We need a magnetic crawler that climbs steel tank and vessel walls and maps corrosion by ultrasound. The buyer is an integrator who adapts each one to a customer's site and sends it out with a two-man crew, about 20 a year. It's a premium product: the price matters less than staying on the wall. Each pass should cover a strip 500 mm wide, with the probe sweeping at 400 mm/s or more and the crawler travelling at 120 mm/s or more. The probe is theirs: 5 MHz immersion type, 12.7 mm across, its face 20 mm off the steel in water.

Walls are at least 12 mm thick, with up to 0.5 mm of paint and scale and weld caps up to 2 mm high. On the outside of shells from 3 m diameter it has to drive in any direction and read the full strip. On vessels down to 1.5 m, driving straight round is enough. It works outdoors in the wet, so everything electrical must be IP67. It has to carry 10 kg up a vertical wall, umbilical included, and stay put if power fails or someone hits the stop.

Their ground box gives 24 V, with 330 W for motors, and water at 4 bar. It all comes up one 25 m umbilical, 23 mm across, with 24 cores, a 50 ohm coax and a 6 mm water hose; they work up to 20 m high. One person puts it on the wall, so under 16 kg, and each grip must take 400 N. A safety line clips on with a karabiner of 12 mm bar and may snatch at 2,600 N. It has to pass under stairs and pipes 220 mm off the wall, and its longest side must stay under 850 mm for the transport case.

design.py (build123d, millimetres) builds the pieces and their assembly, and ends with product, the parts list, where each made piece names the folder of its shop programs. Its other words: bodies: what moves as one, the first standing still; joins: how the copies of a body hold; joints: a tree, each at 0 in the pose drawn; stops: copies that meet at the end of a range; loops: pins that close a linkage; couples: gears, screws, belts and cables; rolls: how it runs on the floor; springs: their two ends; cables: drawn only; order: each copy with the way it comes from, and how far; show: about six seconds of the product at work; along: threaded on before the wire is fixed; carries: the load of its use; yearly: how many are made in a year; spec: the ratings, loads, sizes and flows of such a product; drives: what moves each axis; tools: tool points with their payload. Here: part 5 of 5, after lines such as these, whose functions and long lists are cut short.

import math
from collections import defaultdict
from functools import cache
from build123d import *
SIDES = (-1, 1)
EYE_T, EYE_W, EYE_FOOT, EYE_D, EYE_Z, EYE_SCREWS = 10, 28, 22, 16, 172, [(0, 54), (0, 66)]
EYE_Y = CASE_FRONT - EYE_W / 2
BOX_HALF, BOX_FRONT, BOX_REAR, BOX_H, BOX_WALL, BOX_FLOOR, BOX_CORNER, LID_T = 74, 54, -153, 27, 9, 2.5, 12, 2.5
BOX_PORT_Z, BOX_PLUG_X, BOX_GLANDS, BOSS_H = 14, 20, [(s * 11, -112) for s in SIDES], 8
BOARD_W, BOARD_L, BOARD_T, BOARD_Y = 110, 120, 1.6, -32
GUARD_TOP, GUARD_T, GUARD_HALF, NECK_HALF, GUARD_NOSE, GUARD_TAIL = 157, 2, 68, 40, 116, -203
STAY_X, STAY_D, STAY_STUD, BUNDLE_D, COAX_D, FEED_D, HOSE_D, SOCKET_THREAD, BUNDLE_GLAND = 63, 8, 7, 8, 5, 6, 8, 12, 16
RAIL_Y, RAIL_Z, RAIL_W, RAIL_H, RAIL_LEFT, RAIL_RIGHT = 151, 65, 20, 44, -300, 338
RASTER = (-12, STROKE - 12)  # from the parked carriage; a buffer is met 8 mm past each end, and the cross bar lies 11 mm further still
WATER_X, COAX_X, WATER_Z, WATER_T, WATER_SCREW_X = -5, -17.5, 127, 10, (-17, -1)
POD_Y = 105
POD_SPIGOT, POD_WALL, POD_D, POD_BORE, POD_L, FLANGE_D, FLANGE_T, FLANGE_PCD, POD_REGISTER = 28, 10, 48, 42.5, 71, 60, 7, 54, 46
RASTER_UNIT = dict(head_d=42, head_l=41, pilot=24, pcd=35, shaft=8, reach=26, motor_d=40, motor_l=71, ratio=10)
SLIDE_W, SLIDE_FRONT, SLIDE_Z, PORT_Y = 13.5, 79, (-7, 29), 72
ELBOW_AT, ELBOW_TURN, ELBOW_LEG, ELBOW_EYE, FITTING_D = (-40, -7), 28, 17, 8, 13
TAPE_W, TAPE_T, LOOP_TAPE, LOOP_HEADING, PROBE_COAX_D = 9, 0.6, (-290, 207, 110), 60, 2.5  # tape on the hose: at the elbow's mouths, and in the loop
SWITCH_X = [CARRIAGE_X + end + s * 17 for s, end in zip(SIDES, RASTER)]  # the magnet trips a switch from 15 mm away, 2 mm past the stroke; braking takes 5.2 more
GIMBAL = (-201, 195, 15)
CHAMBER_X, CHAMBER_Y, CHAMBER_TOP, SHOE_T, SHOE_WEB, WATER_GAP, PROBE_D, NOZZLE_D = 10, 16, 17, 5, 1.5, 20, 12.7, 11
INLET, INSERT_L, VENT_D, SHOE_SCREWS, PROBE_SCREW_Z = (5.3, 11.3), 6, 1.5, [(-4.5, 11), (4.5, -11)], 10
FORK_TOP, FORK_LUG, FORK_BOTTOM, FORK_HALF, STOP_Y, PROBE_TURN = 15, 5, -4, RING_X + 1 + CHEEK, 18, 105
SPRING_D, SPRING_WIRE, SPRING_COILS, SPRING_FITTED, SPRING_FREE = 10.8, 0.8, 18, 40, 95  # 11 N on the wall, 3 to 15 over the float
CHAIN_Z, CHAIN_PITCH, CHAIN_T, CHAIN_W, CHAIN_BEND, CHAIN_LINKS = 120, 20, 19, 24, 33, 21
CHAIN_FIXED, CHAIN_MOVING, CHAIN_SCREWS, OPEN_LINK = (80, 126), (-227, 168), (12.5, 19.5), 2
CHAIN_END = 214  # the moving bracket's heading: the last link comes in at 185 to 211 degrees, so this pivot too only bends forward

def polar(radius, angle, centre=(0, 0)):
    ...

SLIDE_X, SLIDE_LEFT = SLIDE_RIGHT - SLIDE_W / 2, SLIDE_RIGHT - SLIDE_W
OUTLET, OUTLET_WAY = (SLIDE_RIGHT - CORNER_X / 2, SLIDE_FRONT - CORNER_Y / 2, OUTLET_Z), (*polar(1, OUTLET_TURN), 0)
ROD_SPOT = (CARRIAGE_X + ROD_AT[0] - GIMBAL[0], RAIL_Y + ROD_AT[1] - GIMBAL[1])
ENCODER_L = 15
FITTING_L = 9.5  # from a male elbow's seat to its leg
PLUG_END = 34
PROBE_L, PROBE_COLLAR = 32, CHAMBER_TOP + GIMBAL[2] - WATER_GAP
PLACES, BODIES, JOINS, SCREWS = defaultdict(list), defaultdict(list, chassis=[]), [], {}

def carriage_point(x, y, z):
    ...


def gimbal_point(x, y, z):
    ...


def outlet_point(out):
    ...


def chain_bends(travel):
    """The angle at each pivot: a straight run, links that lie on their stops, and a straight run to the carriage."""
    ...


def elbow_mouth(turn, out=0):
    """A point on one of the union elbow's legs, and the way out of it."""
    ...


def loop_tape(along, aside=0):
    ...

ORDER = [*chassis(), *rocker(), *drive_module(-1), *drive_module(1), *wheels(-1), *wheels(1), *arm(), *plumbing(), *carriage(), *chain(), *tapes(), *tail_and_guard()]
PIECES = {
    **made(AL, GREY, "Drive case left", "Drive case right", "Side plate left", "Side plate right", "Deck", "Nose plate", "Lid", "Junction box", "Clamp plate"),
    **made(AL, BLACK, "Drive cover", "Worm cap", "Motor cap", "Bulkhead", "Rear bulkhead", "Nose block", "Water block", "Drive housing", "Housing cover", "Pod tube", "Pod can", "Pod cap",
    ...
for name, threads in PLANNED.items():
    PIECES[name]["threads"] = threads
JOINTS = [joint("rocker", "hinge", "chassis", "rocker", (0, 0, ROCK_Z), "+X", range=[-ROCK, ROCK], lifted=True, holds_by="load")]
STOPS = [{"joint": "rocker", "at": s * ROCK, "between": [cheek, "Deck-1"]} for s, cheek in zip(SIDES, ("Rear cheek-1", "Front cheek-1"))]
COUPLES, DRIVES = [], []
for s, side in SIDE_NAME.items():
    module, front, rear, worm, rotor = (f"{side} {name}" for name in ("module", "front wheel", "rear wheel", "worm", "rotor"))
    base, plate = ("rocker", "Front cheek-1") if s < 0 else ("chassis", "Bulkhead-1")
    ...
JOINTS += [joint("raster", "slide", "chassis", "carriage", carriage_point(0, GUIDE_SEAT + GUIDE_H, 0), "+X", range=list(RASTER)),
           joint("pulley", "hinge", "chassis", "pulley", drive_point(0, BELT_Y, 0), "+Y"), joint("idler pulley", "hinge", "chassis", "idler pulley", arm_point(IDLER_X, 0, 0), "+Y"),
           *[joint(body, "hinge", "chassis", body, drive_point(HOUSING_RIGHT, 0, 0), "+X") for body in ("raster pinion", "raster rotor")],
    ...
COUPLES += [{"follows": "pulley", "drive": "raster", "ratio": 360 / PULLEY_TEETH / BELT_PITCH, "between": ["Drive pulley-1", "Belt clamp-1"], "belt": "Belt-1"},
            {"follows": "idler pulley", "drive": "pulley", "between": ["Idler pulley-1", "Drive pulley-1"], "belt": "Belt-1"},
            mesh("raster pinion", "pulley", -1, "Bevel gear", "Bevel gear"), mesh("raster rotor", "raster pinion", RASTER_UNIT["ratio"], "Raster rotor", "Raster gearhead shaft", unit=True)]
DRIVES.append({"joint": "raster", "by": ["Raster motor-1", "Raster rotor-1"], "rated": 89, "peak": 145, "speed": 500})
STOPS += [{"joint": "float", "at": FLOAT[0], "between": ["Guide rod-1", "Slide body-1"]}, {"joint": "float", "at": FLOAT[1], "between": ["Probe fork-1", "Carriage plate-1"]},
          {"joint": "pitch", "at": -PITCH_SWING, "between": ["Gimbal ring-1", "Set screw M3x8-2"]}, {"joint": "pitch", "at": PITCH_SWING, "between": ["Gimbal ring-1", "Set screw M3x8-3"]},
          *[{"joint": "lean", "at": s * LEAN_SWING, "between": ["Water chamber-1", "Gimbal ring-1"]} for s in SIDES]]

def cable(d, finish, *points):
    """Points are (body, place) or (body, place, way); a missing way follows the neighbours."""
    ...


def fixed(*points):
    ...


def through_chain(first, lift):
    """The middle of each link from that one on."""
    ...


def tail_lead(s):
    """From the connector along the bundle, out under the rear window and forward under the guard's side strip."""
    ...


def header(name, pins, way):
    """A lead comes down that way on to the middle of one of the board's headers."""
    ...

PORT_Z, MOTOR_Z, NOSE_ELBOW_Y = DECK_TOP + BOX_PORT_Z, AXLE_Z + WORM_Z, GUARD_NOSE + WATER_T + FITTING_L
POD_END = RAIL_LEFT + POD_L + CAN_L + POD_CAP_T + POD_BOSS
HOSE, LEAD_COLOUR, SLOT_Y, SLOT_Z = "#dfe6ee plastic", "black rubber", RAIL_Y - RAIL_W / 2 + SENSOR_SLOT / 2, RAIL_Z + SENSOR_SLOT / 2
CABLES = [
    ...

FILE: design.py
    *[cable(2.5, "grey plastic", *fixed(((*BOX_GLANDS[s > 0], 121), "+Z"), ((s * 14, -100, 135), (s * 0.3, 1, 0)), ((x, -45, 135), "+Y"), header(name, 6, (0, 1))))
      for s, name, x in ((-1, "J6", -20), (1, "J7", 48))],
    cable(4, "red plastic", *fixed(((-BOX_PLUG_X, BOX_FRONT, PORT_Z), "-Y"), ((-BOX_PLUG_X, BOX_FRONT - BOX_WALL, PORT_Z), "-Y"), ((-26, BOARD_Y + BOARD_L / 2 - 3, PORT_Z + 1), (-0.3, -1, 0)))),
    *[cable(2.5, "grey plastic", *fixed(((s * BOX_PLUG_X, BOX_FRONT, PORT_Z), "-Y"), ((s * BOX_PLUG_X, BOX_FRONT - BOX_WALL, PORT_Z), "-Y"), ((s * BOX_PLUG_X + 6, 29, 133), (0.4, -1, 0)), header(name, pins, (0.4, -1))))
      for s, name, pins in ((-1, "J8", 4), (1, "J9", 3))],
    cable(6, LEAD_COLOUR, *fixed(((-BOX_PLUG_X, BOX_FRONT + PLUG_END - 4, PORT_Z), "+Y"), ((-BOX_PLUG_X, BOX_FRONT + PLUG_END - 1, PORT_Z), "+Y"), ((-30, 105, 110), (-0.52, 0, -0.85)),
                                 ((-52, POD_Y, 76), (-0.6, 0, -0.8)), ((-75, POD_Y, RAIL_Z), "-X"), ((POD_END + PLUG_END - 4, POD_Y, RAIL_Z), "-X"))),
    cable(5, "red plastic", *fixed(((POD_END, POD_Y, RAIL_Z), "-X"), ((RAIL_LEFT + POD_WALL + RASTER_UNIT["head_l"] + RASTER_UNIT["motor_l"] + ENCODER_L, POD_Y, RAIL_Z), "-X"))),
    *[cable(3, LEAD_COLOUR, *fixed(((BOX_PLUG_X + s * 1.5, BOX_FRONT + PLUG_END - 4, PORT_Z), "+Y"), ((BOX_PLUG_X + s * 1.5, BOX_FRONT + PLUG_END + 1, PORT_Z), "+Y"),
                                   ((31 + s * 2, 105, 110), (0.5, 0, -0.85)), ((46 + s * 2, 105, 84), (0.45, 0, -1)), ((54 + s * 2, 122, SLOT_Z), "+Y"),
                                   ((54 + s * 2, 130, SLOT_Z), "+Y"), ((54 + s * 16, SLOT_Y, SLOT_Z), (s, 0, 0)), ((SWITCH_X[s > 0] - s * 12.5, SLOT_Y, SLOT_Z), (s, 0, 0)))) for s in SIDES],
    cable(COAX_D, LEAD_COLOUR, *tail_lead(-1), *fixed((-36, 78, 143), ((COAX_X, GUARD_NOSE - 10, WATER_Z), "+Y"))),
    cable(FEED_D, LEAD_COLOUR, *tail_lead(1), *fixed(((37, 86, 140), (-0.3, 1, -0.35)), ((WATER_X + 16, GUARD_NOSE - FITTING_L, WATER_Z), "-X"), ((WATER_X + 10, GUARD_NOSE - FITTING_L, WATER_Z), "-X"))),
    cable(HOSE_D, HOSE, *fixed(((22, NOSE_ELBOW_Y, WATER_Z), "+X"), ((27, NOSE_ELBOW_Y, WATER_Z), "+X"), ((48.5, 123, WATER_Z), (0.5, -0.87, 0)), ((70, 89, 128), (0.6, -0.8, 0)), ((99, 78, 128), "+X"),
                          ((127, 110, 122), (0.1, 1, -0.15))), (f"link {OPEN_LINK + 1}", (124.5, 141, CHAIN_Z - 3), (-0.25, 1, 0)), *through_chain(OPEN_LINK + 1, -3),
          ("carriage", (*polar(10, CHAIN_END - 8, CHAIN_MOVING), CHAIN_Z - 4), (*polar(1, CHAIN_END - 8), -0.2)),
          *[("carriage", elbow_mouth(0, out)[0], (*polar(1, ELBOW_TURN + 180), 0)) for out in (TAPE_W, 0)]),
    cable(HOSE_D, HOSE, *[("carriage", *elbow_mouth(90, out)) for out in (0, TAPE_W)], ("carriage", (-294, 190, 112), "+Y"),
          *[("carriage", *loop_tape(along)) for along in (0, TAPE_W)], ("carriage", (-272, 221, 106), (1, 0.25, -0.2)),
          ("carriage", carriage_point(SLIDE_X - 15, PORT_Y, SLIDE_Z[1] + FITTING_L), "+X")),
    cable(4, HOSE, ("carriage", outlet_point(13), OUTLET_WAY), ("carriage", (-206, 248.5, 76.5), (0.95, -0.05, 0.3)),  # about 100 long, with slack for the float's drop
          ("carriage", (-187, 231, 79.5), (0.25, -0.95, -0.25)), ("chamber", gimbal_point(*INLET, CHAMBER_TOP + 13), "-Z")),
    cable(PROBE_COAX_D, LEAD_COLOUR, *fixed(((COAX_X, GUARD_NOSE + WATER_T + 11, WATER_Z), "+Y"), ((-4, 147, 135), (1, 0.3, 0.2)), ((19, 149, 137), "+X"), ((42, 138, 135), (1, -0.7, -0.3)),
                                   ((68, CHAIN_FIXED[1], CHAIN_Z + 5), "+X")), *through_chain(0, 5),
          *[("carriage", point) for point in ((-245, 162, 125), (-272, 164, 124), (-292, 176, 121), (-301, 193, 114))],
          *[("carriage", *loop_tape(along, (HOSE_D + PROBE_COAX_D) / 2)) for along in (0, TAPE_W)],
          *[("carriage", point) for point in ((-274, 245, 116), (-254, 257, 120), (-234, 247, 121), (-222, 229, 116), (-211, 217, 96))],
          ("chamber", gimbal_point(*polar(21, PROBE_TURN), 43), "-Z"), ("chamber", gimbal_point(*polar(12, PROBE_TURN), WATER_GAP - GIMBAL[2] + PROBE_L - 5), (*polar(1, PROBE_TURN + 180), 0))),
]


def sweep_to(travel):
    links = {f"link {k + 1}": round(now - drawn, 3) for k, (now, drawn) in enumerate(zip(chain_bends(travel), chain_bends(0)))}
    return {"move": {"raster": travel, **links}, "seconds": 0.14, "steady": True}


WATER_WAYS = [((WATER_X + 13, GUARD_NOSE - FITTING_L, WATER_Z), (WATER_X + 31, NOSE_ELBOW_Y, WATER_Z)),  # through the nose, the slide and the chamber
              (carriage_point(SLIDE_X - 13, PORT_Y, SLIDE_Z[1] + FITTING_L), outlet_point(11)),
              (gimbal_point(*INLET, CHAMBER_TOP + 11), gimbal_point(0, 0, 1 - GIMBAL[2]))]
FRAMES = range(RASTER[0], RASTER[1] + 1, 50)

product = {
    "name": "Magnetic crawler NDT scanner",
    "yearly": 20,
    "pieces": PIECES,
    "bodies": {**BODIES, "chassis": []},
    "joins": JOINS,
    "joints": JOINTS,
    "stops": STOPS,
    "loops": [{"between": [f"link {CHAIN_LINKS}", "carriage"], "at": [*CHAIN_MOVING, CHAIN_Z], "axis": [0, 0, 1]}],
    "couples": COUPLES,
    "drives": DRIVES,
    "springs": [{"copy": "Float spring-1", "from": ["fork", gimbal_point(*ROD_SPOT, FORK_TOP)], "to": ["carriage", gimbal_point(*ROD_SPOT, FORK_TOP + SPRING_FITTED)]}],
    # Each wheel is worked out to pull 420 N through its knurl and 0.3 mm of paint, 335 through 0.6 mm, the thickest coat allowed, and 280 on a weld cap.
    # At a wet friction of 0.4, with all moments and at any heading, they hold 2.3, 1.8 and 2.0 times the 235 N of robot and payload;
    # 1.6 times with the rear pair against a 2 mm step, and 1.3 times on three wheels. Climbing peels the front axle with 255 N.
    "rolls": {"along": [0, 1, 0], "wheels": [[body, *[name for name in names if name.startswith("Pole cup")]] for body, names in BODIES.items() if body.endswith("wheel")]},
    "tools": [{"on": "Water chamber-1", "at": gimbal_point(0, 0, -GIMBAL[2]), "payload_kg": 0.3}],
    "carries": [{"on": ["Umbilical tail-1"], "newtons": 100, "way": [0, -1, 0]}],  # the 10 kg payload, hanging down the wall
    "cables": CABLES,
    "order": ORDER,
    "show": [{"move": {"roll": 120}, "seconds": 1}, *map(sweep_to, FRAMES[1:]), {"move": {"roll": 160}, "seconds": 0.5}, *map(sweep_to, FRAMES[-2::-1]),
             {"move": {"roll": 200}, "seconds": 0.5}, {"move": {"float": 12, "pitch": 10}, "seconds": 0.5}, {"move": {"pitch": 0, "lean": 10}, "seconds": 0.4},
             {"move": {"float": 0, "lean": 0}, "seconds": 0.5}],
    # IP67 holds for the box, the drive cases and the pod; belt and guides run wet, and the belt's room drains.
    # The tether's load is a drop of 0.3 m, stopped in 30 mm.
    "spec": {"grams": 13900, "volts": 24, "watts": 330, "ip": 67,
             "loads": [{"on": "Handle-1", "newtons": 400, "way": [0, 0, 1]}, {"on": "Tether eye-1", "newtons": 2600, "way": [0, 1, 0], "at": [0, EYE_Y + EYE_D / 2, EYE_Z]}],
             "flows": [{"of": "water", "bar": 4, "in": inlet, "out": outlet, "bore": 2.4} for inlet, outlet in WATER_WAYS]},
}
